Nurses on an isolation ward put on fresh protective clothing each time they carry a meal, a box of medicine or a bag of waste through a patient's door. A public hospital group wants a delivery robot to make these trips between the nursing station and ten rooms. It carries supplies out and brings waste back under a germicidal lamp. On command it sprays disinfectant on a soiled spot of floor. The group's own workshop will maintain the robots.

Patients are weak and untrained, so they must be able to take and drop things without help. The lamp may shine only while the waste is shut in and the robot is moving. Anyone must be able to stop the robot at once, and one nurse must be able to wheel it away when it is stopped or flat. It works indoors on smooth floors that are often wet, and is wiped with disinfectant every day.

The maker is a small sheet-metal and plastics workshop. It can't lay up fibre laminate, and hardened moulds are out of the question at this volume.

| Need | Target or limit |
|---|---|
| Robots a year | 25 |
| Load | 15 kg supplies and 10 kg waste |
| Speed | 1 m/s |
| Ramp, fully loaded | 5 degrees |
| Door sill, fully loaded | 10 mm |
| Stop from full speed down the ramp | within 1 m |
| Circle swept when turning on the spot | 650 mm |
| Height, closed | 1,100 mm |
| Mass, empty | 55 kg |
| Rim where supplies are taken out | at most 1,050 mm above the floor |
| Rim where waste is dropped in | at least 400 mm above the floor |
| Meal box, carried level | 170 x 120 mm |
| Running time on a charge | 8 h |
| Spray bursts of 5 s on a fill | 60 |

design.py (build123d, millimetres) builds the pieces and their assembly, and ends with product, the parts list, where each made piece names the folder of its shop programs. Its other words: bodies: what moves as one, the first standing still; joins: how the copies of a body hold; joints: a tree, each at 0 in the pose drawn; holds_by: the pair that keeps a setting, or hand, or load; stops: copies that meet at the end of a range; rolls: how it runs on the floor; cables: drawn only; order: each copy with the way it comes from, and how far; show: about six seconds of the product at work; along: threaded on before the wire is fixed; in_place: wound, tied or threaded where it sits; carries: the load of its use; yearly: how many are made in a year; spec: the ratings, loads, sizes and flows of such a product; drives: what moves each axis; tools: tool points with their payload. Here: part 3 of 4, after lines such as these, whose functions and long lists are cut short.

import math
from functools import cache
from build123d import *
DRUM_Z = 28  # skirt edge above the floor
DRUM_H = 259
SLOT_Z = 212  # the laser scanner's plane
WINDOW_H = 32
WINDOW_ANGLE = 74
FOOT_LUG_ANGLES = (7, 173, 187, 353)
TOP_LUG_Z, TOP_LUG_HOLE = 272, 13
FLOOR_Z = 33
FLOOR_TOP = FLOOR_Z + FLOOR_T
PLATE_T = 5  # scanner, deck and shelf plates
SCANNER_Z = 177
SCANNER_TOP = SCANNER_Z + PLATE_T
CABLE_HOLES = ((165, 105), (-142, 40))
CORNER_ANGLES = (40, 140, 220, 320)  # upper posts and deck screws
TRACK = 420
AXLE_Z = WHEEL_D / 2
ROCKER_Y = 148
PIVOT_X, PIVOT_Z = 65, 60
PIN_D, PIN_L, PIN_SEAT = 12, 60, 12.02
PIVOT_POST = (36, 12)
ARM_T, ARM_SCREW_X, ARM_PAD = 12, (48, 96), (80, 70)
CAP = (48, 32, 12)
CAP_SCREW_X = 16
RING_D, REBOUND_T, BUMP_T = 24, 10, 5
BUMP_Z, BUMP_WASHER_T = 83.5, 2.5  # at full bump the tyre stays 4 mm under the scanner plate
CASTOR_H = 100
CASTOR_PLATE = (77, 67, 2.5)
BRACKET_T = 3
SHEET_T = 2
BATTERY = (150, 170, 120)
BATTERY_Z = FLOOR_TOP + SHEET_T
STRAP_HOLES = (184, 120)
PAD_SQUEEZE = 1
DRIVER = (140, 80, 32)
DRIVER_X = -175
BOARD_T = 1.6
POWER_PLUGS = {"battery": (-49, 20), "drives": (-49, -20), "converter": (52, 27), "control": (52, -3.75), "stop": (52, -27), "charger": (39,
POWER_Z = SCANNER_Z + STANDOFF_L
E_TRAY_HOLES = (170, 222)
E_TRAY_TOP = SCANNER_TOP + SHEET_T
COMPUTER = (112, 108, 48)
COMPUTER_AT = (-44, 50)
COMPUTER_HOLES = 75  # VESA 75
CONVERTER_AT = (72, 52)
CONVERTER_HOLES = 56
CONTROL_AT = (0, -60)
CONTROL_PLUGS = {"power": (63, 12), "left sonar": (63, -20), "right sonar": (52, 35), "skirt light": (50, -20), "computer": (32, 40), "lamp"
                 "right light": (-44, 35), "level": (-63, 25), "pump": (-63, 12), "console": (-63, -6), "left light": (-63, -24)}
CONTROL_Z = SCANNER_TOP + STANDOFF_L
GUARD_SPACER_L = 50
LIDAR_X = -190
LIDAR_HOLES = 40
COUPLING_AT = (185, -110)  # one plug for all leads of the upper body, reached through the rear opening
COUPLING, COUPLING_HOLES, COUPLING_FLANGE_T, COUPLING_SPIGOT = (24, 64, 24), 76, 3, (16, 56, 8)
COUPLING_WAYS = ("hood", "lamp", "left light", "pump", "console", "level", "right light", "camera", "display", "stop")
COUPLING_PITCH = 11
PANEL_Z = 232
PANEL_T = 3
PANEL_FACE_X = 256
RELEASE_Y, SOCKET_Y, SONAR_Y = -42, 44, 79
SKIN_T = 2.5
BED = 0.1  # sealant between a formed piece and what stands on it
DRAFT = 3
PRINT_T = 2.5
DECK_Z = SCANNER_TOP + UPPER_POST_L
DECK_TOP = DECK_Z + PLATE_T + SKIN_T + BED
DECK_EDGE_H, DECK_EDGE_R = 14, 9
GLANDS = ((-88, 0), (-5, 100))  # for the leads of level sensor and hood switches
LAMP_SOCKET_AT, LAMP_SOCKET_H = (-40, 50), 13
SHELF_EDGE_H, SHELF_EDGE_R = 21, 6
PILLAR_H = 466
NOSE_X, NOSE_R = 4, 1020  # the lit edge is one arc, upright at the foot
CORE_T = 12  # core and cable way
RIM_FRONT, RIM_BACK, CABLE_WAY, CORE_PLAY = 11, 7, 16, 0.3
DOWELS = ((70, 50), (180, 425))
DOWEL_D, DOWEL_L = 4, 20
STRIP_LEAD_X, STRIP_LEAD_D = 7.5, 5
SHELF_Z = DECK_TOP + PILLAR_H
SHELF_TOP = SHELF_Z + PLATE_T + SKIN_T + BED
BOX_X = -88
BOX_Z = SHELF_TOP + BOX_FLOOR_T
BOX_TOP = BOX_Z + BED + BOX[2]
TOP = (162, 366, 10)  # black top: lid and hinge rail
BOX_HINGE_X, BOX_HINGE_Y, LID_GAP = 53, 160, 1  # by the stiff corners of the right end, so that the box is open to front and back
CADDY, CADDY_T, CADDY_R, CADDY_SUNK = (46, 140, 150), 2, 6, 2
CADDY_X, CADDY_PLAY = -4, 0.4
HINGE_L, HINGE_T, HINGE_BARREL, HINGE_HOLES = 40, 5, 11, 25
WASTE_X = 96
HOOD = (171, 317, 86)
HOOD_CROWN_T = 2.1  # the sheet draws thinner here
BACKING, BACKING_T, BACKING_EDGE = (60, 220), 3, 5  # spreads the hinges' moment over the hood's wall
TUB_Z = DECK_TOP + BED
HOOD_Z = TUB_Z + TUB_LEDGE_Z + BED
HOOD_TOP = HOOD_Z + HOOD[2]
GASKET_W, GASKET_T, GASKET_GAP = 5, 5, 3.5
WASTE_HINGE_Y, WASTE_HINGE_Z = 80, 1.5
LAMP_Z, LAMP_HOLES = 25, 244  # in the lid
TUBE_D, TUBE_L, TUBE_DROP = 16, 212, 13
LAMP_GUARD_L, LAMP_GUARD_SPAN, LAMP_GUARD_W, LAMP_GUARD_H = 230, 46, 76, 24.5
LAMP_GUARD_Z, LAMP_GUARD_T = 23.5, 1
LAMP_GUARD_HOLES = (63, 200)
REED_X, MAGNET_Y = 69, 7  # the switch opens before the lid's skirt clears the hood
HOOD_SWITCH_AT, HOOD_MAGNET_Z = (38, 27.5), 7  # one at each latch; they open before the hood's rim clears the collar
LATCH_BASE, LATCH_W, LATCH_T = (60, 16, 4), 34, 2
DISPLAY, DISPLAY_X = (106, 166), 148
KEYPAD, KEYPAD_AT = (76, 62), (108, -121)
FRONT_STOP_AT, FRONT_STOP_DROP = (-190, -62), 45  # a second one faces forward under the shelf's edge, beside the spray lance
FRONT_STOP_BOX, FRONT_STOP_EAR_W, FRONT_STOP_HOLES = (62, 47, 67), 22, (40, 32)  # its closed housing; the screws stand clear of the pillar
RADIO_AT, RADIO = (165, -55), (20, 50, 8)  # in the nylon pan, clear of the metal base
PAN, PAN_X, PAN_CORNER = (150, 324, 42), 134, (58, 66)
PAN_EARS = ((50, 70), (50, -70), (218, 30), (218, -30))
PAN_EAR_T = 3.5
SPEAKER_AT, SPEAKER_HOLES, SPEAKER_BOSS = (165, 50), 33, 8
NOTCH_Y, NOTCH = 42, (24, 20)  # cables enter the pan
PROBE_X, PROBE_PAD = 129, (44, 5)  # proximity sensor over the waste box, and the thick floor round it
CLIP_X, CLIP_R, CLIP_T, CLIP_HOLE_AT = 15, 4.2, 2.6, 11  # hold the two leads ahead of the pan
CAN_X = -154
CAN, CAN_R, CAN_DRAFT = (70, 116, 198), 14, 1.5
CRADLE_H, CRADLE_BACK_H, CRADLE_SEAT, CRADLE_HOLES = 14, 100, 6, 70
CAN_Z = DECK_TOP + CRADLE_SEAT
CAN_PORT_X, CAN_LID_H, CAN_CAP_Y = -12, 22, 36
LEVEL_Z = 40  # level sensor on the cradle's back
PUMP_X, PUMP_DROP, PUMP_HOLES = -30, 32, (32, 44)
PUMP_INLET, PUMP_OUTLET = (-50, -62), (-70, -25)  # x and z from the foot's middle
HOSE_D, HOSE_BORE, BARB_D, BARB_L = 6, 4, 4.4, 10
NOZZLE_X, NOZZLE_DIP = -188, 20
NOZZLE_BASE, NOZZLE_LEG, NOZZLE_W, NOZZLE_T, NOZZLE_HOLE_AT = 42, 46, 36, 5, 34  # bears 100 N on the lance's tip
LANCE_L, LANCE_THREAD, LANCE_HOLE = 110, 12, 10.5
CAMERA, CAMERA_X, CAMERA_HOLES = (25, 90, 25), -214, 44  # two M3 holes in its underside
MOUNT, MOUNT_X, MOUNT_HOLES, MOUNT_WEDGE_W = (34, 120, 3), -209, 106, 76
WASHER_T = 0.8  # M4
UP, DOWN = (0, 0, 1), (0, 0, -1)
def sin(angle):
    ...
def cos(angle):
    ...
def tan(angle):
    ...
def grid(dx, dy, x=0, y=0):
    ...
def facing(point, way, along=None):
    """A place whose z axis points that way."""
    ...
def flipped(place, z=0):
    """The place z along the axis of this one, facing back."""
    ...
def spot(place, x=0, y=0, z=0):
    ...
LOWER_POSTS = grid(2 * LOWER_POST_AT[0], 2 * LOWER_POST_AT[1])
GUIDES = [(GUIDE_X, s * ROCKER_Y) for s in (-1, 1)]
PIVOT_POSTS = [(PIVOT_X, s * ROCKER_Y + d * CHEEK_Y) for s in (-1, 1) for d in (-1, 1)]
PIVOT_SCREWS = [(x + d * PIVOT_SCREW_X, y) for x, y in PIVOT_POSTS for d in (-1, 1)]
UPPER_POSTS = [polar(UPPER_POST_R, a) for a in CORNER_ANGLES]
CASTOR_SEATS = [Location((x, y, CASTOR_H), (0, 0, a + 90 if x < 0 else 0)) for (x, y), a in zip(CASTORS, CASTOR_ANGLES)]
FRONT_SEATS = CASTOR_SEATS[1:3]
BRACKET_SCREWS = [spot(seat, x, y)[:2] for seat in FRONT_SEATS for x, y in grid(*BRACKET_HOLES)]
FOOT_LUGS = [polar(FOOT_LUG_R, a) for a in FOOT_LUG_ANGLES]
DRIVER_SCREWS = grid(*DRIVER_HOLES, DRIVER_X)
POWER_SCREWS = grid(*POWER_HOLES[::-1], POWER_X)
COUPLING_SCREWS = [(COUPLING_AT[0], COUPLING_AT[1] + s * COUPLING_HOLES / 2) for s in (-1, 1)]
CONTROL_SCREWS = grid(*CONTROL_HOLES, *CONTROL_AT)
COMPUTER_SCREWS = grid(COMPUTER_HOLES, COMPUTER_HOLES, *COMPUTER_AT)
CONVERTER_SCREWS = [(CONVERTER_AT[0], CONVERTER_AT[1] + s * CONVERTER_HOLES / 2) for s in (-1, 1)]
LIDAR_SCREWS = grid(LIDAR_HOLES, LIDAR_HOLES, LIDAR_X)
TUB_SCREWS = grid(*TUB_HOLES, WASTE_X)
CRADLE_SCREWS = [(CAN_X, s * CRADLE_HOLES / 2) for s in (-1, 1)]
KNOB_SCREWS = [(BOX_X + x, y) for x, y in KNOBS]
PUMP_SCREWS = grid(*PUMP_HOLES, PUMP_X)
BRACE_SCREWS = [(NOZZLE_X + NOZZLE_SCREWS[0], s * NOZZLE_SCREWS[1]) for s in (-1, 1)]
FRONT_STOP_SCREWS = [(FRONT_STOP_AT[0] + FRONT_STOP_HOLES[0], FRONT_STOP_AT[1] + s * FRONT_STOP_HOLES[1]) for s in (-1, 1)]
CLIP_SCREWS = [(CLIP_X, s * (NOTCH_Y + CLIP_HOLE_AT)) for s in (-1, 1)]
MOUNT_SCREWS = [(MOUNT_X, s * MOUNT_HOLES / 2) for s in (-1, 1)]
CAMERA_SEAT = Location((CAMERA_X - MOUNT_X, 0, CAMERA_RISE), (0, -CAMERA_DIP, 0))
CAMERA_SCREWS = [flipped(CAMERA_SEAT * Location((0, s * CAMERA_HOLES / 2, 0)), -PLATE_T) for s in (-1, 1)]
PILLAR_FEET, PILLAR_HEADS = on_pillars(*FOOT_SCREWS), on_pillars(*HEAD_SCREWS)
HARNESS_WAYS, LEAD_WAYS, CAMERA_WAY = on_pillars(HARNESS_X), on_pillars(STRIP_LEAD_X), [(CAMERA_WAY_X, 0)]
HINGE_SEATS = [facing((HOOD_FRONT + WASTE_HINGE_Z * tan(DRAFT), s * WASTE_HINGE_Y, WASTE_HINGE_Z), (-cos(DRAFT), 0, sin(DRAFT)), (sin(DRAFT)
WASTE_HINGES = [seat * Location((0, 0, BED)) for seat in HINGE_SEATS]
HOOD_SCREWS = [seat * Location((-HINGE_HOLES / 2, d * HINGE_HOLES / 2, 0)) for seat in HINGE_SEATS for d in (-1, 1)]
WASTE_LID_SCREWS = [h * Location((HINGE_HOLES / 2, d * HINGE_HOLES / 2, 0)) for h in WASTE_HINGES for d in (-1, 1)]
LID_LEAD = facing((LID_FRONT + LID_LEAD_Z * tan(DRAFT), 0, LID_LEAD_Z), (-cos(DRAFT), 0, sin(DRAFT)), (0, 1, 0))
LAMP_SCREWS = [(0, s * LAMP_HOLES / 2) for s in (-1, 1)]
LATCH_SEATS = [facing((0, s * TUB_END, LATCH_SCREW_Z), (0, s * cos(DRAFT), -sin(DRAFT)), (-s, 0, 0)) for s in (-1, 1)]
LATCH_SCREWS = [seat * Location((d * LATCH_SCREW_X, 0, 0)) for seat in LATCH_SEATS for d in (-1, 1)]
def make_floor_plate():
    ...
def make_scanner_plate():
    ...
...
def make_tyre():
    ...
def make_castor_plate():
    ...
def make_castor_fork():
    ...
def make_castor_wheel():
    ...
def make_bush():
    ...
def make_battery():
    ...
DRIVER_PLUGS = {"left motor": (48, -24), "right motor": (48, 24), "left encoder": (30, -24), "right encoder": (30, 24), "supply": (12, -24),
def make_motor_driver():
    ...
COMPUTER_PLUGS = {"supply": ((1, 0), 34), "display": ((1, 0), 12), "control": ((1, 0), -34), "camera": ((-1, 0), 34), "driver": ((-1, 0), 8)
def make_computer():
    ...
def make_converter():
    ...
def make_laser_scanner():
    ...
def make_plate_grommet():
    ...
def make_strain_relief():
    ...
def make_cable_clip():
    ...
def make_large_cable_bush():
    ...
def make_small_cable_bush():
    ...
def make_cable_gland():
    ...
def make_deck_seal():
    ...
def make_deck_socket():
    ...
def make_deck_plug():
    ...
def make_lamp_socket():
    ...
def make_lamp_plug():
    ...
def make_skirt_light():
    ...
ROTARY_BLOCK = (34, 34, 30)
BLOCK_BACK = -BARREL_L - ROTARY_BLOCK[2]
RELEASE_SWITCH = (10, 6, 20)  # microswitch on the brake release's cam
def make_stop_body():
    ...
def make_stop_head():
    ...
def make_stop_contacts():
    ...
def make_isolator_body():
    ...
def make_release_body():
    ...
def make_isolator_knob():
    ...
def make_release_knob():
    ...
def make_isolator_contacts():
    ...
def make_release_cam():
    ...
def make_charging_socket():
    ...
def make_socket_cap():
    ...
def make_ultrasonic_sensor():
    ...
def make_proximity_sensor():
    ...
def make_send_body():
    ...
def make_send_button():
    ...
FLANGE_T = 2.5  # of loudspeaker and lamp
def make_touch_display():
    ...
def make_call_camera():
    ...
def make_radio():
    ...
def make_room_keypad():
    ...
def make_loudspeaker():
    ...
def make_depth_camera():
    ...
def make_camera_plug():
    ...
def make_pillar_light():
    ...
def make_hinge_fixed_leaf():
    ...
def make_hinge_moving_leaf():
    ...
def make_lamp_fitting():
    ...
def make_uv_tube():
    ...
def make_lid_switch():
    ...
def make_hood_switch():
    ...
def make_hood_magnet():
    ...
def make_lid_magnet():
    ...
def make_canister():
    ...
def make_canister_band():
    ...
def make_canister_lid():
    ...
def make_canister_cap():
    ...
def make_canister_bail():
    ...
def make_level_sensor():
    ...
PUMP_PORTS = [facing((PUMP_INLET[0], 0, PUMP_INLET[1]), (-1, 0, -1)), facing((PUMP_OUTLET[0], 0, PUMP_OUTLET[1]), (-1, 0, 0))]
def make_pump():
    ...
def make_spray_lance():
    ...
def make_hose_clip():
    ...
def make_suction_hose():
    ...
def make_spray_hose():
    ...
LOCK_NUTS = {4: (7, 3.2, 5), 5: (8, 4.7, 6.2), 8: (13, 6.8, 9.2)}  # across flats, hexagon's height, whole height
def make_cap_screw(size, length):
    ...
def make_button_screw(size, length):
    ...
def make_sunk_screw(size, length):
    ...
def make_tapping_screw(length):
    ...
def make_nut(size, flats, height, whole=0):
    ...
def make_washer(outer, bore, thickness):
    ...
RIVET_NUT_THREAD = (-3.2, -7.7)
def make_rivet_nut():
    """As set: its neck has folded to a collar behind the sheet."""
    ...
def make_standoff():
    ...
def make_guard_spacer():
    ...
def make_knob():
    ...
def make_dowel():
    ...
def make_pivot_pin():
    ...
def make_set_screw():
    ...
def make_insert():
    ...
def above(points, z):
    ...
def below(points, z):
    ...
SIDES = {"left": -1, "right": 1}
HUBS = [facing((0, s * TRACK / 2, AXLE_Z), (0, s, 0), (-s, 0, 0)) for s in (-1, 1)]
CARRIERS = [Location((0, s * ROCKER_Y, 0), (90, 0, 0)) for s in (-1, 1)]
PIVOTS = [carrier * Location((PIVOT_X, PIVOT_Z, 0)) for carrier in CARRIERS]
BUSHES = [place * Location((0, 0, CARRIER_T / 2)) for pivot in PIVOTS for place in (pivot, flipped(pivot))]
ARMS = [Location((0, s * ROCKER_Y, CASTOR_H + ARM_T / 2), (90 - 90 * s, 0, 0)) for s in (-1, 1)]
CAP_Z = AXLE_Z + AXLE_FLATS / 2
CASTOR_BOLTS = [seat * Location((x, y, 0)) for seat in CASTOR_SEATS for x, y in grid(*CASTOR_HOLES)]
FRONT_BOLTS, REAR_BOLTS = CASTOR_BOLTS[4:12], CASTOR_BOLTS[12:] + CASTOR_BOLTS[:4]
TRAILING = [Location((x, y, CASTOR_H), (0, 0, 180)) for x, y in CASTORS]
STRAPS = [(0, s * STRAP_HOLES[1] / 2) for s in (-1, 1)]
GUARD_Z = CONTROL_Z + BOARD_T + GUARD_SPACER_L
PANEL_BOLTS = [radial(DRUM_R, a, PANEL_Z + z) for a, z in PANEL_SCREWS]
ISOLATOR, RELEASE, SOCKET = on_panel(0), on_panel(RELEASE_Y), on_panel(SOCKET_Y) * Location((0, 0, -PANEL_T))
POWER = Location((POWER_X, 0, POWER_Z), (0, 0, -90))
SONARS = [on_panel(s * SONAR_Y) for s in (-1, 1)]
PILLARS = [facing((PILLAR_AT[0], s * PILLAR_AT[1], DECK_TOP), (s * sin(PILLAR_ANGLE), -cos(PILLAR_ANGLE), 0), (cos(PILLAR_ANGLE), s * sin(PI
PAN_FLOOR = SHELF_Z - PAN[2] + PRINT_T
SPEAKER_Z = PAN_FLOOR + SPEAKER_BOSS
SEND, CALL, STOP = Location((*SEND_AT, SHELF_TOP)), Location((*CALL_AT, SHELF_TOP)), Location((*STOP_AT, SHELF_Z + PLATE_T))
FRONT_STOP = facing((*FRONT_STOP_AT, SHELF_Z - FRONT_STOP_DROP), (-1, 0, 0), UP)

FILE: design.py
FRONT_GLAND = facing(spot(FRONT_STOP, z=-FRONT_STOP_BOX[0]), (1, 0, 0))
STOPS = [STOP, FRONT_STOP]
ON_MOUNT = Location((MOUNT_X, 0, SHELF_TOP))
PROBE = flipped(Location((PROBE_X, 0, SHELF_Z - PAN[2])))
LANCE = Location((NOZZLE_X, 0, SHELF_Z)) * LANCE_SEAT * Location((0, 0, NOZZLE_T / 2))
CAN_TOP = CAN_Z + CAN[2]
BARBS = [Location((CAN_X + CAN_PORT_X, 0, CAN_TOP + CAN_LID_H)), *[Location((PUMP_X, 0, SHELF_Z)) * port for port in PUMP_PORTS], flipped(LANCE, -LANCE_THREAD)]
CAN_CAP = Location((CAN_X, CAN_CAP_Y, CAN_TOP + CAN_LID_H + 1))
LEVEL = facing((CAN_X + CAN[0] / 2 + 0.4 + PRINT_T + (LEVEL_Z - CRADLE_SEAT) * tan(CAN_DRAFT), 0, DECK_TOP + LEVEL_Z), (cos(CAN_DRAFT), 0, -sin(CAN_DRAFT)), (sin(CAN_DRAFT), 0, cos(CAN_DRAFT)))
ON_BOX, ON_DECK, ON_HOOD = Location((BOX_X, 0, BOX_TOP)), Location((WASTE_X, 0, TUB_Z)), Location((WASTE_X, 0, HOOD_TOP))
HINGES = [ON_BOX * Location((s * BOX_HINGE_X, BOX_HINGE_Y, TOP[2]), (0, 0, -90)) for s in (-1, 1)] + [ON_HOOD * place for place in WASTE_HINGES]
INSERTS = [ON_BOX * place for place in above(LID_INSERTS, TOP[2])] + [ON_HOOD * place for place in WASTE_LID_SCREWS]
RAIL_BOLTS = [ON_BOX * place for place in above(RAIL_SCREWS, 0)]
HOOD_BOLTS = [ON_HOOD * place for place in HOOD_SCREWS]
LATCH_BOLTS = [ON_DECK * place for place in LATCH_SCREWS]
HOOD_SWITCHES = [ON_DECK * seat * Location((*HOOD_SWITCH_AT, 1.5 * BED), (0, 0, 90)) for seat in LATCH_SEATS]
HOOD_MAGNETS = [facing((WASTE_X - s * HOOD_SWITCH_AT[0], s * (HOOD[1] / 2 - SKIN_T - HOOD_MAGNET_Z * tan(DRAFT)), HOOD_Z + HOOD_MAGNET_Z), (0, -s * cos(DRAFT), -sin(DRAFT)), (1, 0, 0)) for s in (-1, 1)]

if __name__ == "__main__":
    lock_nut, washer = make_nut(4, *LOCK_NUTS[4]), make_washer(9, 4.3, WASHER_T)
    assembly = Compound(children=[
        Location((0, 0, FLOOR_Z)) * make_floor_plate(),  # Floor plate-1
        *[place * make_lower_post() for place in above(LOWER_POSTS, FLOOR_TOP)],  # Lower post
        *[place * make_guide_post() for place in above(GUIDES, FLOOR_TOP)],  # Guide post
        *[Location((x, y, FLOOR_TOP), (90, 0, 0)) * make_pivot_post() for x, y in PIVOT_POSTS],  # Pivot post
        *[place * make_sunk_screw(5, 16) for place in below(PIVOT_SCREWS, FLOOR_Z)],  # Pivot screw
        *[place * make_button_screw(6, 16) for place in below(LOWER_POSTS + GUIDES, FLOOR_Z) + above(LOWER_POSTS + GUIDES + PIVOT_POSTS, SCANNER_TOP) + below(UPPER_POSTS, SCANNER_Z)],  # Post screw
        Location((0, 0, SCANNER_Z)) * make_scanner_plate(),  # Scanner plate-1
        *[place * make_plate_grommet() for place in above(CABLE_HOLES, SCANNER_TOP)],  # Plate grommet
        *[place * make_upper_post() for place in above(UPPER_POSTS, SCANNER_TOP)],  # Upper post

        *[place * make_wheel_carrier() for place in CARRIERS],  # Wheel carrier
        *[place * make_bush() for place in BUSHES],  # Bush
        *[place * Location((0, 0, -PIN_L / 2)) * make_pivot_pin() for place in PIVOTS],  # Pivot pin
        *[facing((x + PIVOT_POST[0] / 2, y, PIVOT_Z), (1, 0, 0)) * make_set_screw() for x, y in PIVOT_POSTS],  # Pin screw
        *[Location((0, s * ROCKER_Y, CAP_Z)) * make_axle_cap() for s in (-1, 1)],  # Axle cap
        *[place * make_cap_screw(6, 25) for place in above(grid(2 * CAP_SCREW_X, 2 * ROCKER_Y), CAP_Z + CAP[2])],  # Cap screw
        *[place * make_castor_arm() for place in ARMS],  # Castor arm
        *[Location((x, s * ROCKER_Y, CASTOR_H + ARM_T)) * make_cap_screw(6, 25) for s in (-1, 1) for x in ARM_SCREW_X],  # Arm screw
        *[place * make_rebound_ring() for place in above(GUIDES, FLOOR_TOP)],  # Rebound ring
        *[place * make_bump_ring() for place in above(GUIDES, BUMP_Z)],  # Bump ring
        *[place * make_washer(24, 13, BUMP_WASHER_T) for place in above(GUIDES, BUMP_Z + BUMP_T)],  # Bump washer
        *[hub * make_hub_axle() for hub in HUBS],  # Hub axle
        *[hub * make_hub_stator() for hub in HUBS],  # Hub stator
        *[hub * make_hub_winding() for hub in HUBS],  # Hub winding
        *[hub * Location((0, 0, WEB_Z[1])) * make_hub_brake() for hub in HUBS],  # Hub brake
        *[hub * Location((0, 0, WEB_Z[0] - BOARD_T)) * make_hub_encoder() for hub in HUBS],  # Hub encoder
        *[hub * make_hub_rotor() for hub in HUBS],  # Hub rotor
        *[hub * Location((0, 0, BACK_IRON_Z[0])) * make_hub_back_iron() for hub in HUBS],  # Hub back iron
        *[hub * make_hub_magnets() for hub in HUBS],  # Hub magnets
        *[hub * make_hub_cover() for hub in HUBS],  # Hub cover
        *[hub * Location((0, 0, z)) * make_hub_bearing() for hub in HUBS for z in HUB_BEARING_Z],  # Hub bearing
        *[hub * make_tyre() for hub in HUBS],  # Tyre

        *[seat * make_castor_bracket() for seat in FRONT_SEATS],  # Castor bracket
        *[place * make_button_screw(5, 16) for place in above(BRACKET_SCREWS, SCANNER_TOP)],  # Bracket screw
        *[place * make_nut(5, *LOCK_NUTS[5]) for place in below(BRACKET_SCREWS, SCANNER_Z - BRACKET_T)],  # Bracket nut
        *[seat * make_castor_plate() for seat in CASTOR_SEATS],  # Castor plate
        *[place * make_castor_fork() for place in TRAILING],  # Castor fork
        *[place * make_castor_wheel() for place in TRAILING],  # Castor wheel
        *[place * Location((0, 0, BRACKET_T)) * make_button_screw(8, 16) for place in FRONT_BOLTS],  # Castor screw
        *[place * Location((0, 0, ARM_T)) * make_button_screw(8, 25) for place in REAR_BOLTS],  # Rear castor screw
        *[flipped(place, -CASTOR_PLATE[2]) * make_nut(8, *LOCK_NUTS[8]) for place in CASTOR_BOLTS],  # Castor nut

        Location((0, 0, FLOOR_TOP)) * make_battery_tray(),  # Battery tray-1
        Location((0, 0, BATTERY_Z)) * make_battery(),  # Battery-1
        *[place * make_battery_strap() for place in above(STRAPS, BATTERY_Z)],  # Battery strap
        *[place * make_battery_pad() for place in above(STRAPS, BATTERY_Z + BATTERY[2] - PAD_SQUEEZE)],  # Battery pad
        *[place * make_button_screw(5, 10) for place in above(grid(*STRAP_HOLES), BATTERY_Z + SHEET_T)],  # Strap screw
        Location((DRIVER_X, 0, FLOOR_TOP)) * make_motor_driver(),  # Motor driver-1
        *[place * make_button_screw(4, 6) for place in above(DRIVER_SCREWS, FLOOR_TOP + SHEET_T)],  # Driver screw
        *[place * make_standoff() for place in above(POWER_SCREWS, SCANNER_Z) + above(CONTROL_SCREWS, SCANNER_TOP)],  # Standoff
        POWER * make_power_board(),  # Power board-1
        *[place * make_button_screw(3, 6) for place in above(POWER_SCREWS, POWER_Z + BOARD_T) + above(CONTROL_SCREWS, GUARD_Z + SHEET_T)],  # Board screw
        Location((LIDAR_X, 0, SCANNER_TOP)) * make_laser_scanner(),  # Laser scanner-1
        *[place * make_button_screw(3, 10) for place in below(LIDAR_SCREWS, SCANNER_Z)],  # Scanner screw
        Location((0, 0, SCANNER_TOP)) * make_electronics_tray(),  # Electronics tray-1
        Location((*COMPUTER_AT, E_TRAY_TOP)) * make_computer(),  # Computer-1
        Location((*CONVERTER_AT, E_TRAY_TOP)) * make_converter(),  # Converter-1
        *[place * make_button_screw(4, 8) for place in above(grid(*E_TRAY_HOLES), E_TRAY_TOP) + below(COMPUTER_SCREWS + CONVERTER_SCREWS, SCANNER_TOP)],  # Tray screw
        Location((*CONTROL_AT, CONTROL_Z)) * make_control_board(),  # Control board-1
        *[place * make_guard_spacer() for place in above(CONTROL_SCREWS, CONTROL_Z + BOARD_T)],  # Guard spacer
        Location((*CONTROL_AT, GUARD_Z)) * make_splash_guard(),  # Splash guard-1
        Location((*COUPLING_AT, SCANNER_TOP)) * make_deck_socket(),  # Deck socket-1
        Location((*COUPLING_AT, SCANNER_TOP + COUPLING[2])) * make_deck_plug(),  # Deck plug-1
        *[place * make_button_screw(4, 8) for place in above(COUPLING_SCREWS, SCANNER_TOP + COUPLING_FLANGE_T)],  # Socket screw

        Location((0, 0, DRUM_Z)) * make_drum(),  # Drum-1
        *[Location((x, y, FLOOR_TOP), (0, 0, a)) * make_foot_lug() for (x, y), a in zip(FOOT_LUGS, FOOT_LUG_ANGLES)],  # Foot lug
        *[Location((x, y, TOP_LUG_Z), (0, 0, a)) * make_top_lug() for (x, y), a in zip(UPPER_POSTS, CORNER_ANGLES)],  # Top lug
        *[place * make_button_screw(5, 10) for place in below(FOOT_LUGS, FLOOR_Z)],  # Drum screw
        Location((0, 0, SLOT_Z - WINDOW_H / 2), (0, 0, 180 - WINDOW_ANGLE)) * make_scanner_window(),  # Scanner window-1
        Location((0, 0, DRUM_Z + 1)) * make_skirt_light(),  # Skirt light-1
        Location((0, 0, DRUM_Z + DRUM_H)) * make_deck_seal(),  # Deck seal-1
        Location((0, 0, PANEL_Z)) * make_rear_panel(),  # Rear panel-1
        *[place * Location((0, 0, PANEL_T)) * make_button_screw(4, 12) for place in PANEL_BOLTS],  # Panel screw
        *[place * make_rivet_nut() for place in PANEL_BOLTS],  # Rivet nut
        RELEASE * make_release_body(),  # Release body-1
        RELEASE * make_release_knob(),  # Release knob-1
        flipped(RELEASE, -PANEL_T) * make_nut(22, 26, 6),  # Release nut-1
        RELEASE * make_release_cam(),  # Release cam-1
        ISOLATOR * make_isolator_body(),  # Isolator body-1
        ISOLATOR * make_isolator_knob(),  # Isolator knob-1
        flipped(ISOLATOR, -PANEL_T) * make_nut(22, 26, 6),  # Isolator nut-1
        ISOLATOR * make_isolator_contacts(),  # Isolator contacts-1
        SOCKET * make_charging_socket(),  # Charging socket-1
        SOCKET * Location((0, 0, PANEL_T)) * make_nut(16, 18, 2),  # Socket nut-1
        SOCKET * Location((0, 0, 5.5)) * make_socket_cap(),  # Socket cap-1
        *[place * make_ultrasonic_sensor() for place in SONARS],  # Ultrasonic sensor
        *[flipped(place, -PROBE_PAD[1] if place is PROBE else -PANEL_T) * make_nut(18, 24, 4) for place in (*SONARS, PROBE)],  # Sensor nut

        Location((0, 0, DECK_Z)) * make_deck_plate(),  # Deck plate-1
        Location((0, 0, DECK_TOP - BED - DECK_EDGE_H)) * make_deck_skin(),  # Deck skin-1
        *[place * make_button_screw(6, 16) for place in above(UPPER_POSTS, DECK_Z + PLATE_T)],  # Deck screw
        *[place * make_cable_gland() for place in [*above(GLANDS, DECK_TOP), FRONT_GLAND]],  # Cable gland
        Location((*LAMP_SOCKET_AT, DECK_TOP)) * make_lamp_socket(),  # Lamp socket-1
        Location((*LAMP_SOCKET_AT, DECK_TOP + LAMP_SOCKET_H)) * make_lamp_plug(),  # Lamp plug-1
        *[place * make_large_cable_bush() for place in below(HARNESS_WAYS, DECK_Z) + below(CAMERA_WAY, SHELF_Z)],  # Large cable bush
        *[place * make_small_cable_bush() for place in below(LEAD_WAYS, DECK_Z)],  # Small cable bush
        *[pillar * Location((0, 0, -CORE_T / 2)) * make_pillar_core() for pillar in PILLARS],  # Pillar core
        *[pillar * Location((x, y, -DOWEL_L / 2)) * make_dowel() for pillar in PILLARS for x, y in DOWELS],  # Dowel
        PILLARS[0] * make_left_outer_shell(),  # Left outer shell-1
        PILLARS[0] * make_left_inner_shell(),  # Left inner shell-1
        PILLARS[1] * make_right_outer_shell(),  # Right outer shell-1
        PILLARS[1] * make_right_inner_shell(),  # Right inner shell-1
        *[pillar * make_pillar_light() for pillar in PILLARS],  # Pillar light
        *[place * make_cap_screw(6, 20) for place in below(PILLAR_FEET, DECK_Z)],  # Foot screw

        *[place * make_sunk_screw(5, 20) for place in above(PILLAR_HEADS, SHELF_Z + PLATE_T)],  # Head screw
        Location((0, 0, SHELF_Z)) * make_shelf_plate(),  # Shelf plate-1
        Location((0, 0, SHELF_TOP - BED - SHELF_EDGE_H)) * make_shelf_skin(),  # Shelf skin-1

        Location((DISPLAY_X, 0, SHELF_TOP)) * make_touch_display(),  # Touch display-1
        Location((*KEYPAD_AT, SHELF_TOP)) * make_room_keypad(),  # Room keypad-1
        SEND * make_send_body(),  # Send button body-1
        SEND * make_send_button(),  # Send button-1
        flipped(SEND, SHELF_Z - SHELF_TOP) * make_nut(16, 19, 3),  # Send button nut-1
        *[place * make_stop_body() for place in STOPS],  # Stop button body
        *[place * make_stop_head() for place in STOPS],  # Stop button head
        *[flipped(place, -PLATE_T) * make_nut(22, 26, 6) for place in STOPS],  # Stop button nut
        *[place * make_stop_contacts() for place in STOPS],  # Stop button contacts
        Location((*FRONT_STOP_AT, SHELF_Z)) * make_front_stop_housing(),  # Front stop housing-1
        *[place * make_button_screw(4, 10) for place in below(FRONT_STOP_SCREWS, SHELF_Z - PLATE_T - WASHER_T)],  # Front stop screw
        CALL * make_call_camera(),  # Call camera-1
        flipped(CALL, SHELF_Z - SHELF_TOP) * make_nut(16, 19, 3),  # Call camera nut-1
        Location((*RADIO_AT, PAN_FLOOR)) * make_radio(),  # Radio-1
        Location((PAN_X, 0, SHELF_Z)) * make_console_pan(),  # Console pan-1
        *[place * make_button_screw(4, 8) for place in below(list(PAN_EARS) + PUMP_SCREWS, SHELF_Z - PAN_EAR_T)],  # Shelf screw
        Location((*SPEAKER_AT, SPEAKER_Z)) * make_loudspeaker(),  # Loudspeaker-1
        *[place * make_tapping_screw(9.5) for place in above(grid(SPEAKER_HOLES, SPEAKER_HOLES, *SPEAKER_AT), SPEAKER_Z + FLANGE_T)],  # Speaker screw
        PROBE * make_proximity_sensor(),  # Proximity sensor-1
        ON_MOUNT * make_camera_mount(),  # Camera mount-1
        *[place * make_button_screw(4, 10) for place in above(MOUNT_SCREWS, SHELF_TOP + MOUNT[2])],  # Mount screw
        ON_MOUNT * CAMERA_SEAT * make_depth_camera(),  # Depth camera-1
        ON_MOUNT * CAMERA_SEAT * make_camera_plug(),  # Camera plug-1
        *[ON_MOUNT * place * make_button_screw(3, 10) for place in CAMERA_SCREWS],  # Camera screw

        Location((CAN_X, 0, DECK_TOP)) * make_canister_cradle(),  # Canister cradle-1
        *[place * make_button_screw(4, 10) for place in above(CRADLE_SCREWS, DECK_TOP + PANEL_T)],  # Cradle screw
        LEVEL * make_level_sensor(),  # Level sensor-1
        Location((CAN_X, 0, CAN_Z)) * make_canister(),  # Canister-1
        Location((CAN_X, 0, CAN_TOP)) * make_canister_band(),  # Canister band-1
        Location((CAN_X, 0, CAN_TOP)) * make_canister_lid(),  # Canister lid-1
        CAN_CAP * make_canister_cap(),  # Canister cap-1
        CAN_CAP * make_canister_bail(),  # Canister bail-1
        Location((PUMP_X, 0, SHELF_Z)) * make_pump(),  # Pump-1
        Location((NOZZLE_X, 0, SHELF_Z)) * make_nozzle_bracket(),  # Nozzle bracket-1
        *[place * make_button_screw(4, 10) for place in below(BRACE_SCREWS, SHELF_Z - NOZZLE_T - WASHER_T)],  # Nozzle screw
        *[facing((CLIP_X, s * NOTCH_Y, SHELF_Z), DOWN, (0, s, 0)) * make_cable_clip() for s in (-1, 1)],  # Cable clip
        *[place * make_button_screw(4, 8) for place in below(CLIP_SCREWS, SHELF_Z - CLIP_T - WASHER_T)],  # Clip screw
        *[place * washer for place in below(BRACE_SCREWS, SHELF_Z - NOZZLE_T) + below(CLIP_SCREWS, SHELF_Z - CLIP_T) + below(FRONT_STOP_SCREWS, SHELF_Z - PLATE_T)],  # Shelf washer
        LANCE * make_spray_lance(),  # Spray lance-1
        flipped(LANCE, -NOZZLE_T) * make_nut(10, 16, 5),  # Lance nut-1
        Location((CAN_X + CAN_PORT_X, 0, CAN_TOP + CAN_LID_H)) * make_suction_hose(),  # Suction hose-1
        Location((PUMP_X + PUMP_OUTLET[0], 0, SHELF_Z + PUMP_OUTLET[1])) * make_spray_hose(),  # Spray hose-1
        *[barb * Location((0, 0, BARB_L / 2)) * make_hose_clip() for barb in BARBS],  # Hose clip

        Location((BOX_X, 0, SHELF_TOP)) * make_box_floor(),  # Box floor-1
        Location((BOX_X, 0, BOX_Z + BED)) * make_supply_box(),  # Supply box-1
        *[place * make_knob() for place in above(KNOB_SCREWS, BOX_Z)],  # Box knob
        Location((BOX_X + CADDY_X, 0, BOX_Z - CADDY_SUNK)) * make_medicine_caddy(),  # Medicine caddy-1
        ON_BOX * make_hinge_rail(),  # Hinge rail-1
        ON_BOX * make_supply_lid(),  # Supply lid-1
        *[place * make_hinge_fixed_leaf() for place in HINGES],  # Fixed leaf
        *[place * make_hinge_moving_leaf() for place in HINGES],  # Moving leaf
        *[place * make_insert() for place in INSERTS],  # Insert
        *[place * Location((0, 0, HINGE_T)) * make_sunk_screw(4, 10) for place in INSERTS],  # Lid screw
        *[place * Location((0, 0, TOP[2] + HINGE_T)) * make_sunk_screw(4, 25) for place in RAIL_BOLTS],  # Rail screw
        *[place * Location((0, 0, BED + HINGE_T)) * make_sunk_screw(4, 16) for place in HOOD_BOLTS],  # Hood screw
        *[place * Location((0, 0, BED + LATCH_BASE[2])) * make_button_screw(4, 12) for place in LATCH_BOLTS],  # Latch screw
        *[flipped(place, -SKIN_T) * washer for place in RAIL_BOLTS],  # Rail washer
        *[flipped(place, -SKIN_T - under) * lock_nut for places, under in ((RAIL_BOLTS, WASHER_T), (HOOD_BOLTS, BACKING_T), (LATCH_BOLTS, 0)) for place in places],  # Box nut

        ON_DECK * make_waste_tub(),  # Waste tub-1
        Location((WASTE_X, 0, TUB_Z + SKIN_T)) * make_waste_liner(),  # Waste liner-1
        *[place * make_washer(10, 5.3, 1) for place in above(TUB_SCREWS, TUB_Z + SKIN_T)],  # Sealing washer
        *[place * make_button_screw(5, 12) for place in above(TUB_SCREWS, TUB_Z + SKIN_T + 1)],  # Tub screw
        *[ON_DECK * seat * Location((0, 0, BED)) * make_latch() for seat in LATCH_SEATS],  # Latch
        Location((WASTE_X, 0, HOOD_Z)) * make_waste_hood(),  # Waste hood-1
        ON_HOOD * HINGE_SEATS[0] * Location((-HINGE_HOLES / 2, WASTE_HINGE_Y, -SKIN_T - BACKING_T)) * make_hinge_backing(),  # Hinge backing-1
        flipped(ON_HOOD * Location((REED_X, MAGNET_Y, -HOOD_CROWN_T))) * make_lid_magnet(),  # Lid magnet-1
        *[place * make_hood_switch() for place in HOOD_SWITCHES],  # Hood switch
        *[place * make_hood_magnet() for place in HOOD_MAGNETS],  # Hood magnet
        ON_HOOD * make_waste_lid(),  # Waste lid-1
        ON_HOOD * Location((0, 0, GASKET_GAP - GASKET_T)) * make_lid_gasket(),  # Lid gasket-1
        ON_HOOD * LID_LEAD * make_strain_relief(),  # Strain relief-1
        ON_HOOD * Location((REED_X, 0, GASKET_GAP + PRINT_T)) * make_lid_switch(),  # Lid switch-1
        ON_HOOD * Location((0, 0, LAMP_Z)) * make_lamp_fitting(),  # Lamp fitting-1
        ON_HOOD * Location((0, 0, LAMP_Z - TUBE_DROP)) * make_uv_tube(),  # UV tube-1
        *[ON_HOOD * place * make_tapping_screw(9.5) for place in below(LAMP_SCREWS, LAMP_Z - FLANGE_T)],  # Lamp screw
        ON_HOOD * Location((0, 0, LAMP_GUARD_Z - LAMP_GUARD_H)) * make_lamp_guard(),  # Lamp guard-1
        *[ON_HOOD * place * make_tapping_screw(9.5) for place in below(grid(*LAMP_GUARD_HOLES), LAMP_GUARD_Z - LAMP_GUARD_T)],  # Guard screw
    ])


# ---- Cable ways
BEND, BOWDEN_BEND = 3.4, 10  # radius of the bends in leads and in the brakes' Bowden cables, in diameters
BOWDEN_RUNS = (260, 142)  # over the power board and under the scanner plate
PLUG_H, XT60_H = 8, 16
USB_Z = CONTROL_Z + BOARD_T + 6
RISER_Z, SHELF_RUN = 270, SHELF_Z - 12  # runs under the deck and under the shelf
EXIT_Y = PILLAR_H - 21


def cable(diameter, corners, finish="black rubber", moving=0, body=None, bend=BEND):
    """A cable laid round these corners; the last of its points, so many as are moving, ride on that body."""
    points = [Vector(corner) for corner in corners]
    ways = [(b - a).normalized() for a, b in zip(points, points[1:])]
    marks = [(points[0], ways[0])]
    for corner, into, onward in zip(points[1:], ways, ways[1:]):
        lead = bend * diameter * tan(into.get_angle(onward) / 2)
        marks += [(corner - into * lead, into), (corner + onward * lead, onward)] if lead > diameter / 2 else [(corner, (into + onward).normalized())]
    marks.append((points[-1], ways[-1]))
    bodies = ["frame"] * (len(marks) - moving) + [body] * moving
    return {"d": diameter, "finish": finish, "through": [[on, list(point), list(way)] for on, (point, way) in zip(bodies, marks)]}


def upright(x, y, *heights):
    return [(x, y, z) for z in heights]


def from_power(plug, z, shift=0):
    return upright(*spot(POWER, POWER_PLUGS[plug][0], POWER_PLUGS[plug][1] + shift)[:2], POWER_Z + BOARD_T + (XT60_H if plug in ("battery", "drives") else PLUG_H), z)


def from_control(plug, z=230):
    return upright(CONTROL_AT[0] + CONTROL_PLUGS[plug][0], CONTROL_AT[1] + CONTROL_PLUGS[plug][1], CONTROL_Z + BOARD_T + PLUG_H, z)


def from_driver(plug, z):
    return upright(DRIVER_X + DRIVER_PLUGS[plug][0], DRIVER_PLUGS[plug][1], FLOOR_TOP + DRIVER[2] + PLUG_H, z)


def from_computer(plug, reach=18):
    way, y = COMPUTER_PLUGS[plug]
    return [(COMPUTER_AT[0] + way[0] * (COMPUTER[0] / 2 + 6 + out), COMPUTER_AT[1] + y, E_TRAY_TOP + COMPUTER[2] - 12) for out in (0, reach)]


def from_panel(y, depth, reach=24):
    return [(PANEL_FACE_X - depth - out, y, PANEL_Z) for out in (0, reach)]


def from_release_switch(reach):
    return [spot(RELEASE, 0, (ROTARY_BLOCK[1] + RELEASE_SWITCH[1]) / 2, BLOCK_BACK - out) for out in (0, reach)]


def from_battery(y, reach):
    return [(BATTERY[0] / 2 + 6 + out, y, BATTERY_Z + BATTERY[2] - 25) for out in (0, reach)]


def through_plate(dx, dy, low, high, hole=0):
    return upright(CABLE_HOLES[hole][0] + dx, CABLE_HOLES[hole][1] + dy, low, high)


def coupling_way(lead):
    """A lead's place along the deck plug, and its row, -1 or 1."""
    column, row = divmod(COUPLING_WAYS.index(lead), 2)
    return COUPLING_AT[1] + (column - 2) * COUPLING_PITCH, 2 * row - 1


def from_socket(lead, z):
    y, row = coupling_way(lead)
    face, low = COUPLING_AT[0] - COUPLING[0] / 2, SCANNER_TOP + COUPLING[2] / 2 + row * COUPLING_PITCH / 2
    return [(face, y, low), *upright(face - 27 + row * COUPLING_PITCH / 2, y, low, z)]


def from_plug(lead, z=RISER_Z):
    y, row = coupling_way(lead)
    return upright(COUPLING_AT[0] + row * COUPLING_PITCH / 2, y, SCANNER_TOP + 2 * COUPLING[2], z)


def up_pillar(side, shift, rise=RISER_Z):
    """From under the deck up the way inside a pillar, and out through the notch at its head."""
    radius, pillar = NOSE_R - RIM_FRONT - CABLE_WAY / 2 + shift, PILLARS[side > 0]
    arc = [(NOSE_X + NOSE_R - math.sqrt(radius**2 - y**2), y) for y in (0, 80, 160, 240, 320, 390, EXIT_Y + 1.5 * shift)]
    return [spot(pillar, arc[0][0], rise - DECK_TOP), *[spot(pillar, x, y) for x, y in arc], spot(pillar, *arc[-1], side * (42 - 3 * shift))]


def through_clip(side):
    return [(CLIP_X + x, side * NOTCH_Y, z) for x, z in ((-35, SHELF_Z - CLIP_R), (-5, SHELF_Z - CLIP_R), (5, SHELF_Z - CLIP_R), (14, SHELF_Z - CLIP_R), (42, SHELF_RUN))]


def to_strip(side):
    return [spot(PILLARS[side > 0], STRIP_LEAD_X, y) for y in (RISER_Z + 8 - DECK_TOP, 0)]


def to_hub(name, plug, diameter, rise, drop):
    """From the driver along the battery, with a slack bow, into the hollow axle."""
    side, z = SIDES[name], AXLE_Z - drop
    corners = [*from_driver(f"{name} {plug}", rise), (-94, side * 100, rise - 4), (-50, side * 106, z - 18), (0, side * 104, z), (0, side * (TRACK / 2 + HUB_END + 20), z)]
    return cable(diameter, corners, moving=3, body=f"{name} carrier")


def to_brake(name, shift, reach, port, *via):
    """A Bowden cable from the release, down through the scanner plate and between the pivot posts, to the hub's ferrule."""
    y, low = SIDES[name] * (TRACK / 2 + FERRULE[1]), BOWDEN_RUNS[1]
    corners = [*from_panel(RELEASE_Y + shift, 48, reach), *through_plate(*port, *BOWDEN_RUNS), *[(*point, low) for point in via], *upright(0, y, low, AXLE_Z + FERRULE[0])]
    return cable(4, corners, moving=3, body=f"{name} carrier", bend=BOWDEN_BEND)


def from_hood_switch(n, end, reach):
    return [spot(HOOD_SWITCHES[n], 0, end * (14 + out), 3.5) for out in (0, reach)]


def in_lid(*points):
    return [spot(ON_HOOD, *point) for point in points]


def thread(male, size, pitch, z0, z1, x=0, y=0):
    return {"male": male, "d": size, "pitch": pitch, "from": [x, y, z0], "to": [x, y, z1]}


def made(name, material, finish, **more):
    return {name: {"folder": name.lower().replace(" ", "_"), "material": material, "finish": finish, **more}}


def bought(name, sold_as, material, finish, grams, **more):
    return {name: {"bought": sold_as, "material": material, "finish": finish, "grams": grams, **more}}


def copies(name, first, last=None):
    """Copies 1 to first, or first to last."""
    first, last = (first, last) if last else (1, first)
    return [f"{name}-{n}" for n in range(first, last + 1)]


def each(number, *names):
    return [f"{name}-{number}" for name in names]


def put(pieces, way=UP, travel=40):
    return {"put": [pieces] if isinstance(pieces, str) else pieces, "from": list(way), "travel": travel}


def group(name, first, *steps):
    return {"group": name, "steps": [{"put": [first]}, *steps]}


def axis_of(place, sign=1):
    return [sign * v for v in Plane(place).z_dir]


def put_along(name, places, sign=1, first=1, travel=30):
    """One step for each copy, down the axis of its place."""
    return [put(f"{name}-{n}", axis_of(place, sign), travel) for n, place in enumerate(places, first)]


def pair(name, n):
    return copies(name, 2 * n - 1, 2 * n)


def four(name, n):
    return copies(name, 4 * n - 3, 4 * n)


def castor_steps(n, screws):
    """A castor goes on from below, and its nuts come in from the side, clear of the fork."""
    nuts = [{"put": [nut], "path": [[0, 0, -12], list(bolt.position - CASTOR_SEATS[n - 1].position)]} for nut, bolt in zip(four("Castor nut", n), CASTOR_BOLTS[4 * n - 4:])]
    return [put(each(n, "Castor plate", "Castor fork", "Castor wheel"), DOWN), put(screws, travel=90), *nuts]


BACK, AHEAD = (1, 0, 0), (-1, 0, 0)
ALUMINIUM, SHEET_ALUMINIUM, STEEL = "aluminium 6061-T6", "aluminium 5052-H32", "mild steel S235"
WHITE, BLACK, BLUE = "#eeeee6 plastic", "black plastic", "#2f5fb4 plastic"
HUB_MOTOR = "brushless hub motor 165 mm, direct drive, 24 V 250 W, 6 N m, 12 N m peak, 4096-line encoder, spring brake with cable release, IP65"
CASTOR = "swivel castor, top plate 77 x 67, 75 x 25 polyurethane, offset 24, 75 kg"
STOP_BUTTON = "mushroom emergency stop for a 22.3 mm hole, latching, two NC contact blocks, IP65"
MAIN_SWITCH = "rotary battery isolator 22 mm, on and off, 48 V 40 A"
BRAKE_RELEASE = "rotary cable control for a 22.3 mm hole, two Bowden cables, 6 mm pull, latching past centre, with an NC microswitch, 24 V 1 A, that opens before the cables pull"
REED = "magnetic reed switch 24 V 1 A, self-adhesive"
INLET = "GX aviation connector, 16 mm panel socket, 3 pins, 125 V, 7 A, with rubber cap"
PUSH_BUTTON = "stainless push button for a 16 mm hole, momentary, IP65"
HINGE = "torque hinge 40 x 40, 0.8 N m, with 100 degree stop, for M4"
LAMP = "germicidal lamp fitting 24 V with ballast and T5 G5 UV-C tube, 6 W"
HOSE = "polyether polyurethane hose 6 x 4, 10 bar"
CANISTER = "disinfectant canister 1.6 l with clamp band, dip tube, strainer and vented cap"
HUB_FIXED, HUB_TURNING = ("Hub axle", "Hub stator", "Hub winding", "Hub brake", "Hub encoder"), ("Hub rotor", "Hub back iron", "Hub magnets", "Hub cover", "Tyre")
LID_PARTS = each(1, "Waste lid", "Lid gasket", "Strain relief", "Lid switch", "Lamp fitting", "UV tube", "Lamp guard") + copies("Lamp screw", 2) + copies("Guard screw", 4)
HOSES = each(1, "Suction hose", "Spray hose")
SHELLS = [("Left outer shell-1", "Left inner shell-1"), ("Right inner shell-1", "Right outer shell-1")]  # above and below the joint face
SCREWS = {
    "Post screw": "ISO7380 M6x16", "Cap screw": "ISO4762 M6x25", "Bump washer": "ISO7089 M12", "Bracket screw": "ISO7380 M5x16", "Bracket nut": "ISO7040 M5",
    "Castor screw": "ISO7380 M8x16", "Castor nut": "ISO7040 M8", "Strap screw": "ISO7380 M5x10", "Driver screw": "ISO7380 M4x6",
    "Standoff": "STANDOFF M3x12", "Board screw": "ISO7380 M3x6", "Scanner screw": "ISO7380 M3x10", "Tray screw": "ISO7380 M4x8",
    "Drum screw": "ISO7380 M5x10", "Panel screw": "ISO7380 M4x12", "Dowel": "ISO2338 4x20",
    "Foot screw": "ISO4762 M6x20", "Head screw": "ISO10642 M5x20", "Shelf screw": "ISO7380 M4x8", "Speaker screw": "TAPPING 2.9x9.5",
    "Camera screw": "ISO7380 M3x10", "Cradle screw": "ISO7380 M4x10", "Nozzle screw": "ISO7380 M4x10", "Lance nut": "ISO4035 M10x1",
    "Insert": "INSERT M4x6", "Lid screw": "ISO10642 M4x10", "Rail screw": "ISO10642 M4x25", "Hood screw": "ISO10642 M4x16",
    "Latch screw": "ISO7380 M4x12", "Box nut": "ISO10511 M4", "Sealing washer": "NYLON M5", "Tub screw": "ISO7380 M5x12",
    "Lid magnet": "MAGNET 6x3", "Lamp screw": "TAPPING 2.9x9.5", "Guard screw": "TAPPING 2.9x9.5",
    "Rail washer": "ISO7089 M4", "Shelf washer": "ISO7089 M4", "Clip screw": "ISO7380 M4x8",
    "Pivot pin": "ISO2338 12x60", "Pin screw": "ISO4026 M5x12", "Pivot screw": "ISO10642 M5x16", "Arm screw": "ISO4762 M6x25", "Rear castor screw": "ISO7380 M8x25",
    "Socket screw": "ISO7380 M4x8", "Mount screw": "ISO7380 M4x10", "Front stop screw": "ISO7380 M4x10",
}

product = {
    "name": "Isolation-ward delivery robot",
    "yearly": 25,
    "pieces": {
        **made("Floor plate", STEEL, "dark grey paint"),
        **made("Scanner plate", ALUMINIUM, "aluminium"),
        **made("Lower post", ALUMINIUM, "aluminium"),
        **made("Upper post", ALUMINIUM, "black anodised aluminium"),
        **made("Guide post", "stainless steel 303", "stainless steel"),
        **made("Wheel carrier", ALUMINIUM, "aluminium"),
        **made("Axle cap", ALUMINIUM, "aluminium"),
        **made("Pivot post", ALUMINIUM, "aluminium"),
        **made("Castor arm", ALUMINIUM, "aluminium"),
        **made("Rebound ring", "rubber EPDM", "black rubber"),
        **made("Bump ring", "rubber EPDM", "black rubber"),
        **made("Castor bracket", STEEL, "dark grey paint"),
        **made("Battery tray", STEEL, "dark grey paint"),
        **made("Battery strap", STEEL, "dark grey paint"),
        **made("Battery pad", "foam", "black rubber"),
        **made("Electronics tray", SHEET_ALUMINIUM, "aluminium"),
        **made("Power board", "FR4", "green plastic"),
        **made("Control board", "FR4", "green plastic"),
        **made("Splash guard", "PC", "clear"),
        **made("Drum", SHEET_ALUMINIUM, "#eeeee6 paint"),
        **made("Foot lug", SHEET_ALUMINIUM, "#eeeee6 paint"),
        **made("Top lug", SHEET_ALUMINIUM, "#eeeee6 paint"),
        **made("Scanner window", "acrylic", BLACK),
        **made("Rear panel", "PA12", WHITE),
        **made("Deck plate", ALUMINIUM, "aluminium"),
        **made("Deck skin", "ABS", WHITE),
        **made("Pillar core", ALUMINIUM, "aluminium"),
        **made("Left outer shell", "ABS", WHITE),
        **made("Left inner shell", "ABS", WHITE),
        **made("Right outer shell", "ABS", WHITE),
        **made("Right inner shell", "ABS", WHITE),
        **made("Shelf plate", ALUMINIUM, "#eeeee6 paint"),
        **made("Shelf skin", "ABS", WHITE),
        **made("Console pan", "PA12", "#2b2b2b plastic"),
        **made("Canister cradle", "PA12", BLACK),
        **made("Nozzle bracket", SHEET_ALUMINIUM, "black paint"),
        **made("Box floor", "PETG", "clear"),
        **made("Supply box", "PETG", "clear"),
        **made("Medicine caddy", "PA12", "#3f74b8 plastic"),
        **made("Hinge rail", "ABS", BLACK),
        **made("Supply lid", "ABS", BLACK),
        **made("Waste tub", "ABS", "#4b515a plastic"),
        **made("Waste liner", "HDPE", BLACK),
        **made("Latch", "PA12", BLUE),
        **made("Waste hood", "ABS", BLACK),
        **made("Waste lid", "PA12", BLACK),
        **made("Lid gasket", "foam", "black rubber"),
        **made("Lamp guard", SHEET_ALUMINIUM, "aluminium"),
        **made("Hinge backing", ALUMINIUM, "aluminium"),
        **made("Camera mount", "PA12", BLACK),
        **made("Front stop housing", "PA12", BLACK),
        **bought("Hub axle", HUB_MOTOR, "steel", "steel", 330),
        **bought("Hub stator", HUB_MOTOR, "steel", "steel", 700),
        **bought("Hub winding", HUB_MOTOR, "copper", "copper", 400),
        **bought("Hub brake", HUB_MOTOR, "steel", "blackened steel", 340),
        **bought("Hub encoder", HUB_MOTOR, "FR4", "green plastic", 15),
        **bought("Hub rotor", HUB_MOTOR, "aluminium", "black paint", 210),
        **bought("Hub back iron", HUB_MOTOR, "steel", "steel", 670),
        **bought("Hub magnets", HUB_MOTOR, "steel", "nickel", 210),
        **bought("Hub cover", HUB_MOTOR, "aluminium", "black paint", 180),
        **bought("Hub bearing", HUB_MOTOR, "steel", "steel", 39),
        **bought("Tyre", HUB_MOTOR, "rubber", "dark grey rubber", 440),
        **bought("Castor plate", CASTOR, "zinc steel", "zinc steel", 153),
        **bought("Castor fork", CASTOR, "zinc steel", "zinc steel", 194),
        **bought("Castor wheel", CASTOR, "rubber", "dark grey rubber", 87),
        **bought("Bush", "flanged plain bush 12 x 14 x 12, flange 20, plastic", "acetal (POM)", "grey plastic", 1),
        **bought("Battery", "LiFePO4 battery pack 24 V 20 Ah, 30 A protection board with thermistor, charging inlet with 7.5 A fuse and blocking diode", "PVC", "#1f4fa0 plastic", 4600),
        **bought("Motor driver", "two-channel hub motor servo driver 24 V, 15 A a channel, 30 A peak, with encoder inputs and brake outputs, potted, IP65", "aluminium", "black anodised aluminium", 430),
        **bought("Computer", "mini computer 12 V 25 W with fan and inertial sensor, VESA 75", "aluminium", "dark grey paint", 560,
                 threads=[thread(False, 4, 0.7, 0, 8, x, y) for x, y in grid(COMPUTER_HOLES, COMPUTER_HOLES)]),
        **bought("Converter", "DC converter 24 V to 12 V, 10 A, potted", "aluminium", "aluminium", 240,
                 threads=[thread(False, 4, 0.7, 0, 8, 0, s * CONVERTER_HOLES / 2) for s in (-1, 1)]),
        **bought("Laser scanner", "laser scanner 360 degrees, 18 m, USB 5 V 2 W", "ABS", BLACK, 190,
                 threads=[thread(False, 3, 0.5, 0, 7, x, y) for x, y in grid(LIDAR_HOLES, LIDAR_HOLES)]),
        **bought("Guard spacer", "brass spacer M3 x 50, male and female", "brass", "brass", 11,
                 threads=[thread(True, 3, 0.5, 0, -6), thread(False, 3, 0.5, GUARD_SPACER_L, GUARD_SPACER_L - 6)]),
        **bought("Rivet nut", "blind rivet nut M4, flat head, sheet 0.5-3, steel", "zinc steel", "zinc steel", 1.4, set=True, threads=[thread(False, 4, 0.7, *RIVET_NUT_THREAD)]),
        **bought("Plate grommet", "rubber grommet for a 40 mm hole, 40 x 34, 5 mm panel", "rubber", "black rubber", 6),
        **bought("Strain relief", "strain relief bushing, hole 10 x 9, round cord 5", "PA6", BLACK, 1),
        **bought("Cable clip", "nylon P-clip 6 mm, 10 wide, M4, black", "PA6", BLACK, 0.7),
        **bought("Large cable bush", "push-in cable bush for a 20 mm hole, nylon", "PA6", BLACK, 0.5),
        **bought("Small cable bush", "push-in cable bush for an 8 mm hole, nylon", "PA6", BLACK, 0.2),
        **bought("Cable gland", "cable gland M12 x 1.5 for 3 to 6.5 mm, nylon", "PA6", BLACK, 4, threads=[thread(True, 12, 1.5, 0, -8)]),
        **bought("Deck seal", "self-adhesive closed-cell EPDM sponge profile, L section 5 x 11", "foam", "#c8c8c0 rubber", 15),
        **bought("Deck socket", "modular panel socket, 24 poles 5 A and two USB 3 inserts, keyed", "PA6", "grey plastic", 45),
        **bought("Deck plug", "modular cable plug, 24 poles 5 A and two USB 3 inserts, keyed, latching", "PA6", "grey plastic", 40),
        **bought("Lamp socket", "M12 A-coded panel socket, 4 pins 4 A, M16 x 1.5 with O-ring, IP67", "brass", "nickel", 18, threads=[thread(True, 16, 1.5, 0, -12), thread(False, 12, 1, LAMP_SOCKET_H, LAMP_SOCKET_H - 9)]),
        **bought("Lamp plug", "M12 A-coded cable plug, 4 pins 4 A, IP67", "PA6", BLACK, 12, threads=[thread(True, 12, 1, 0, -8)]),
        **bought("Skirt light", "blue LED strip in silicone 8 x 3, 24 V 8 W, self-adhesive", "silicone", "#4030ff plastic", 50),
        **bought("Pillar light", "blue LED neon flex in PVC 12 x 10, 24 V 4 W", "PVC", "#8f8cff plastic", 55),
        **bought("Stop button body", STOP_BUTTON, "PA6", "yellow plastic", 14, threads=[thread(True, 22, 1.5, -0.5, -13)]),
        **bought("Stop button head", STOP_BUTTON, "PA6", "red plastic", 14),
        **bought("Stop button nut", STOP_BUTTON, "PA6", "grey plastic", 4, threads=[thread(False, 22, 1.5, 0, 6)]),
        **bought("Stop button contacts", STOP_BUTTON, "PA6", "grey plastic", 28),
        **bought("Isolator body", MAIN_SWITCH, "PA6", BLACK, 12, threads=[thread(True, 22, 1.5, -0.5, -13)]),
        **bought("Isolator knob", MAIN_SWITCH, "PA6", "red plastic", 5),
        **bought("Isolator nut", MAIN_SWITCH, "PA6", "grey plastic", 4, threads=[thread(False, 22, 1.5, 0, 6)]),
        **bought("Isolator contacts", MAIN_SWITCH, "PA6", BLACK, 60),
        **bought("Release body", BRAKE_RELEASE, "PA6", BLACK, 12, threads=[thread(True, 22, 1.5, -0.5, -13)]),
        **bought("Release knob", BRAKE_RELEASE, "PA6", "yellow plastic", 8),
        **bought("Release nut", BRAKE_RELEASE, "PA6", "grey plastic", 4, threads=[thread(False, 22, 1.5, 0, 6)]),
        **bought("Release cam", BRAKE_RELEASE, "PA6", BLACK, 60),
        **bought("Charging socket", INLET, "zinc", "nickel", 12, threads=[thread(True, 16, 1, 0, 11.5)]),
        **bought("Socket nut", INLET, "brass", "nickel", 1.4, threads=[thread(False, 16, 1, 0, 2)]),
        **bought("Socket cap", INLET, "rubber", "black rubber", 2),
        **bought("Ultrasonic sensor", "sealed ultrasonic sensor M18 x 1, 5 V, 3 m", "ABS", BLACK, 15, threads=[thread(True, 18, 1, 0, -24)]),
        **bought("Proximity sensor", "infrared proximity sensor M18 x 1, 5 V", "ABS", BLACK, 35, threads=[thread(True, 18, 1, 0, -12)]),
        **bought("Sensor nut", "sensor nut M18 x 1, nylon", "PA6", BLACK, 1, threads=[thread(False, 18, 1, 0, 4)]),
        **bought("Touch display", "touch display 7 inch with microphone, amplifier and USB hub, USB-C 5 V 5 W, adhesive bezel", "ABS", BLACK, 280),
        **bought("Call camera", "angled flush-mount camera, 120 degree lens, M16 x 1, USB 5 V 1 W, IP67", "ABS", BLACK, 14, threads=[thread(True, 16, 1, 0, -15)]),
        **bought("Call camera nut", "panel nut M16 x 1", "brass", "nickel", 3, threads=[thread(False, 16, 1, 0, 3)]),
        **bought("Radio", "dual-band Wi-Fi adapter with its own antennas, USB 5 V 2 W, self-adhesive", "ABS", BLACK, 10),
        **bought("Camera plug", "moulded USB-C plug of the camera's lead", "PVC", BLACK, 3),
        **bought("Room keypad", "sealed keypad module with controller board, 12 keys and two inputs, I2C 5 V, adhesive bezel", "ABS", "dark grey plastic", 45),
        **bought("Send button body", PUSH_BUTTON, "stainless steel 304", "stainless steel", 14, threads=[thread(True, 16, 1, 0, -15)]),
        **bought("Send button", PUSH_BUTTON, "stainless steel 304", "stainless steel", 2),
        **bought("Send button nut", PUSH_BUTTON, "brass", "nickel", 3, threads=[thread(False, 16, 1, 0, 3)]),
        **bought("Loudspeaker", "loudspeaker 40 mm, 4 ohm 3 W", "steel", "black paint", 35),
        **bought("Depth camera", "stereo depth camera, USB 5 V 2 W", "aluminium", "#303030 paint", 72,
                 threads=[thread(False, 3, 0.5, 0, 7, 0, s * CAMERA_HOLES / 2) for s in (-1, 1)]),
        **bought("Fixed leaf", HINGE, "zinc", "black paint", 38),
        **bought("Moving leaf", HINGE, "zinc", "black paint", 27),
        **bought("Box knob", "knurled thumb screw M5 x 12, 16 mm plastic head", "PA6", BLACK, 5, threads=[thread(True, 5, 0.8, 0, -12)]),
        **bought("Lamp fitting", LAMP, "aluminium", "aluminium", 95),
        **bought("UV tube", LAMP, "glass", "clear", 20),
        **bought("Lid switch", REED, "ABS", "white plastic", 4),
        **bought("Hood switch", f"{REED}, potted, IP67", "ABS", BLACK, 4),
        **bought("Hood magnet", "neodymium bar magnet 15 x 4 x 4, N42, magnetised along its length", "steel", "nickel", 1.8),
        **bought("Canister", CANISTER, "PP", "#e6dfe2 plastic", 110),
        **bought("Canister band", CANISTER, "PP", BLACK, 6),
        **bought("Canister lid", CANISTER, "PP", "white plastic", 60, threads=[thread(True, 32, 3, CAN_LID_H + 9, CAN_LID_H + 1, 0, CAN_CAP_Y)]),
        **bought("Canister cap", CANISTER, "PP", BLACK, 7, threads=[thread(False, 32, 3, 0, 8)]),
        **bought("Canister bail", CANISTER, "stainless steel 304", "stainless steel", 4),
        **bought("Level sensor", "capacitive level sensor 5 V, self-adhesive", "ABS", BLACK, 8),
        **bought("Pump", "diaphragm pump 24 V 6 W, 0.25 l/min, 3 bar, for 4 mm hose", "PP", "#2b2b2b plastic", 260),
        **bought("Spray lance", "stainless spray lance M10 x 1 with check valve and 0.5 mm nozzle, blackened", "stainless steel 316", "blackened steel", 90, threads=[thread(True, 10, 1, 0, -LANCE_THREAD)]),
        **bought("Suction hose", HOSE, "TPU", "#8a8578 plastic", 5, tube=HOSE_D),
        **bought("Spray hose", HOSE, "TPU", BLACK, 2, tube=HOSE_D),
        **bought("Hose clip", "spring band hose clip for 6 mm, stainless", "stainless steel 304", "stainless steel", 0.6),
        "Deck screw": {"bought": "ISO7380 M6x16", "finish": "blackened steel"},
        **{name: {"bought": size} for name, size in SCREWS.items()},
    },
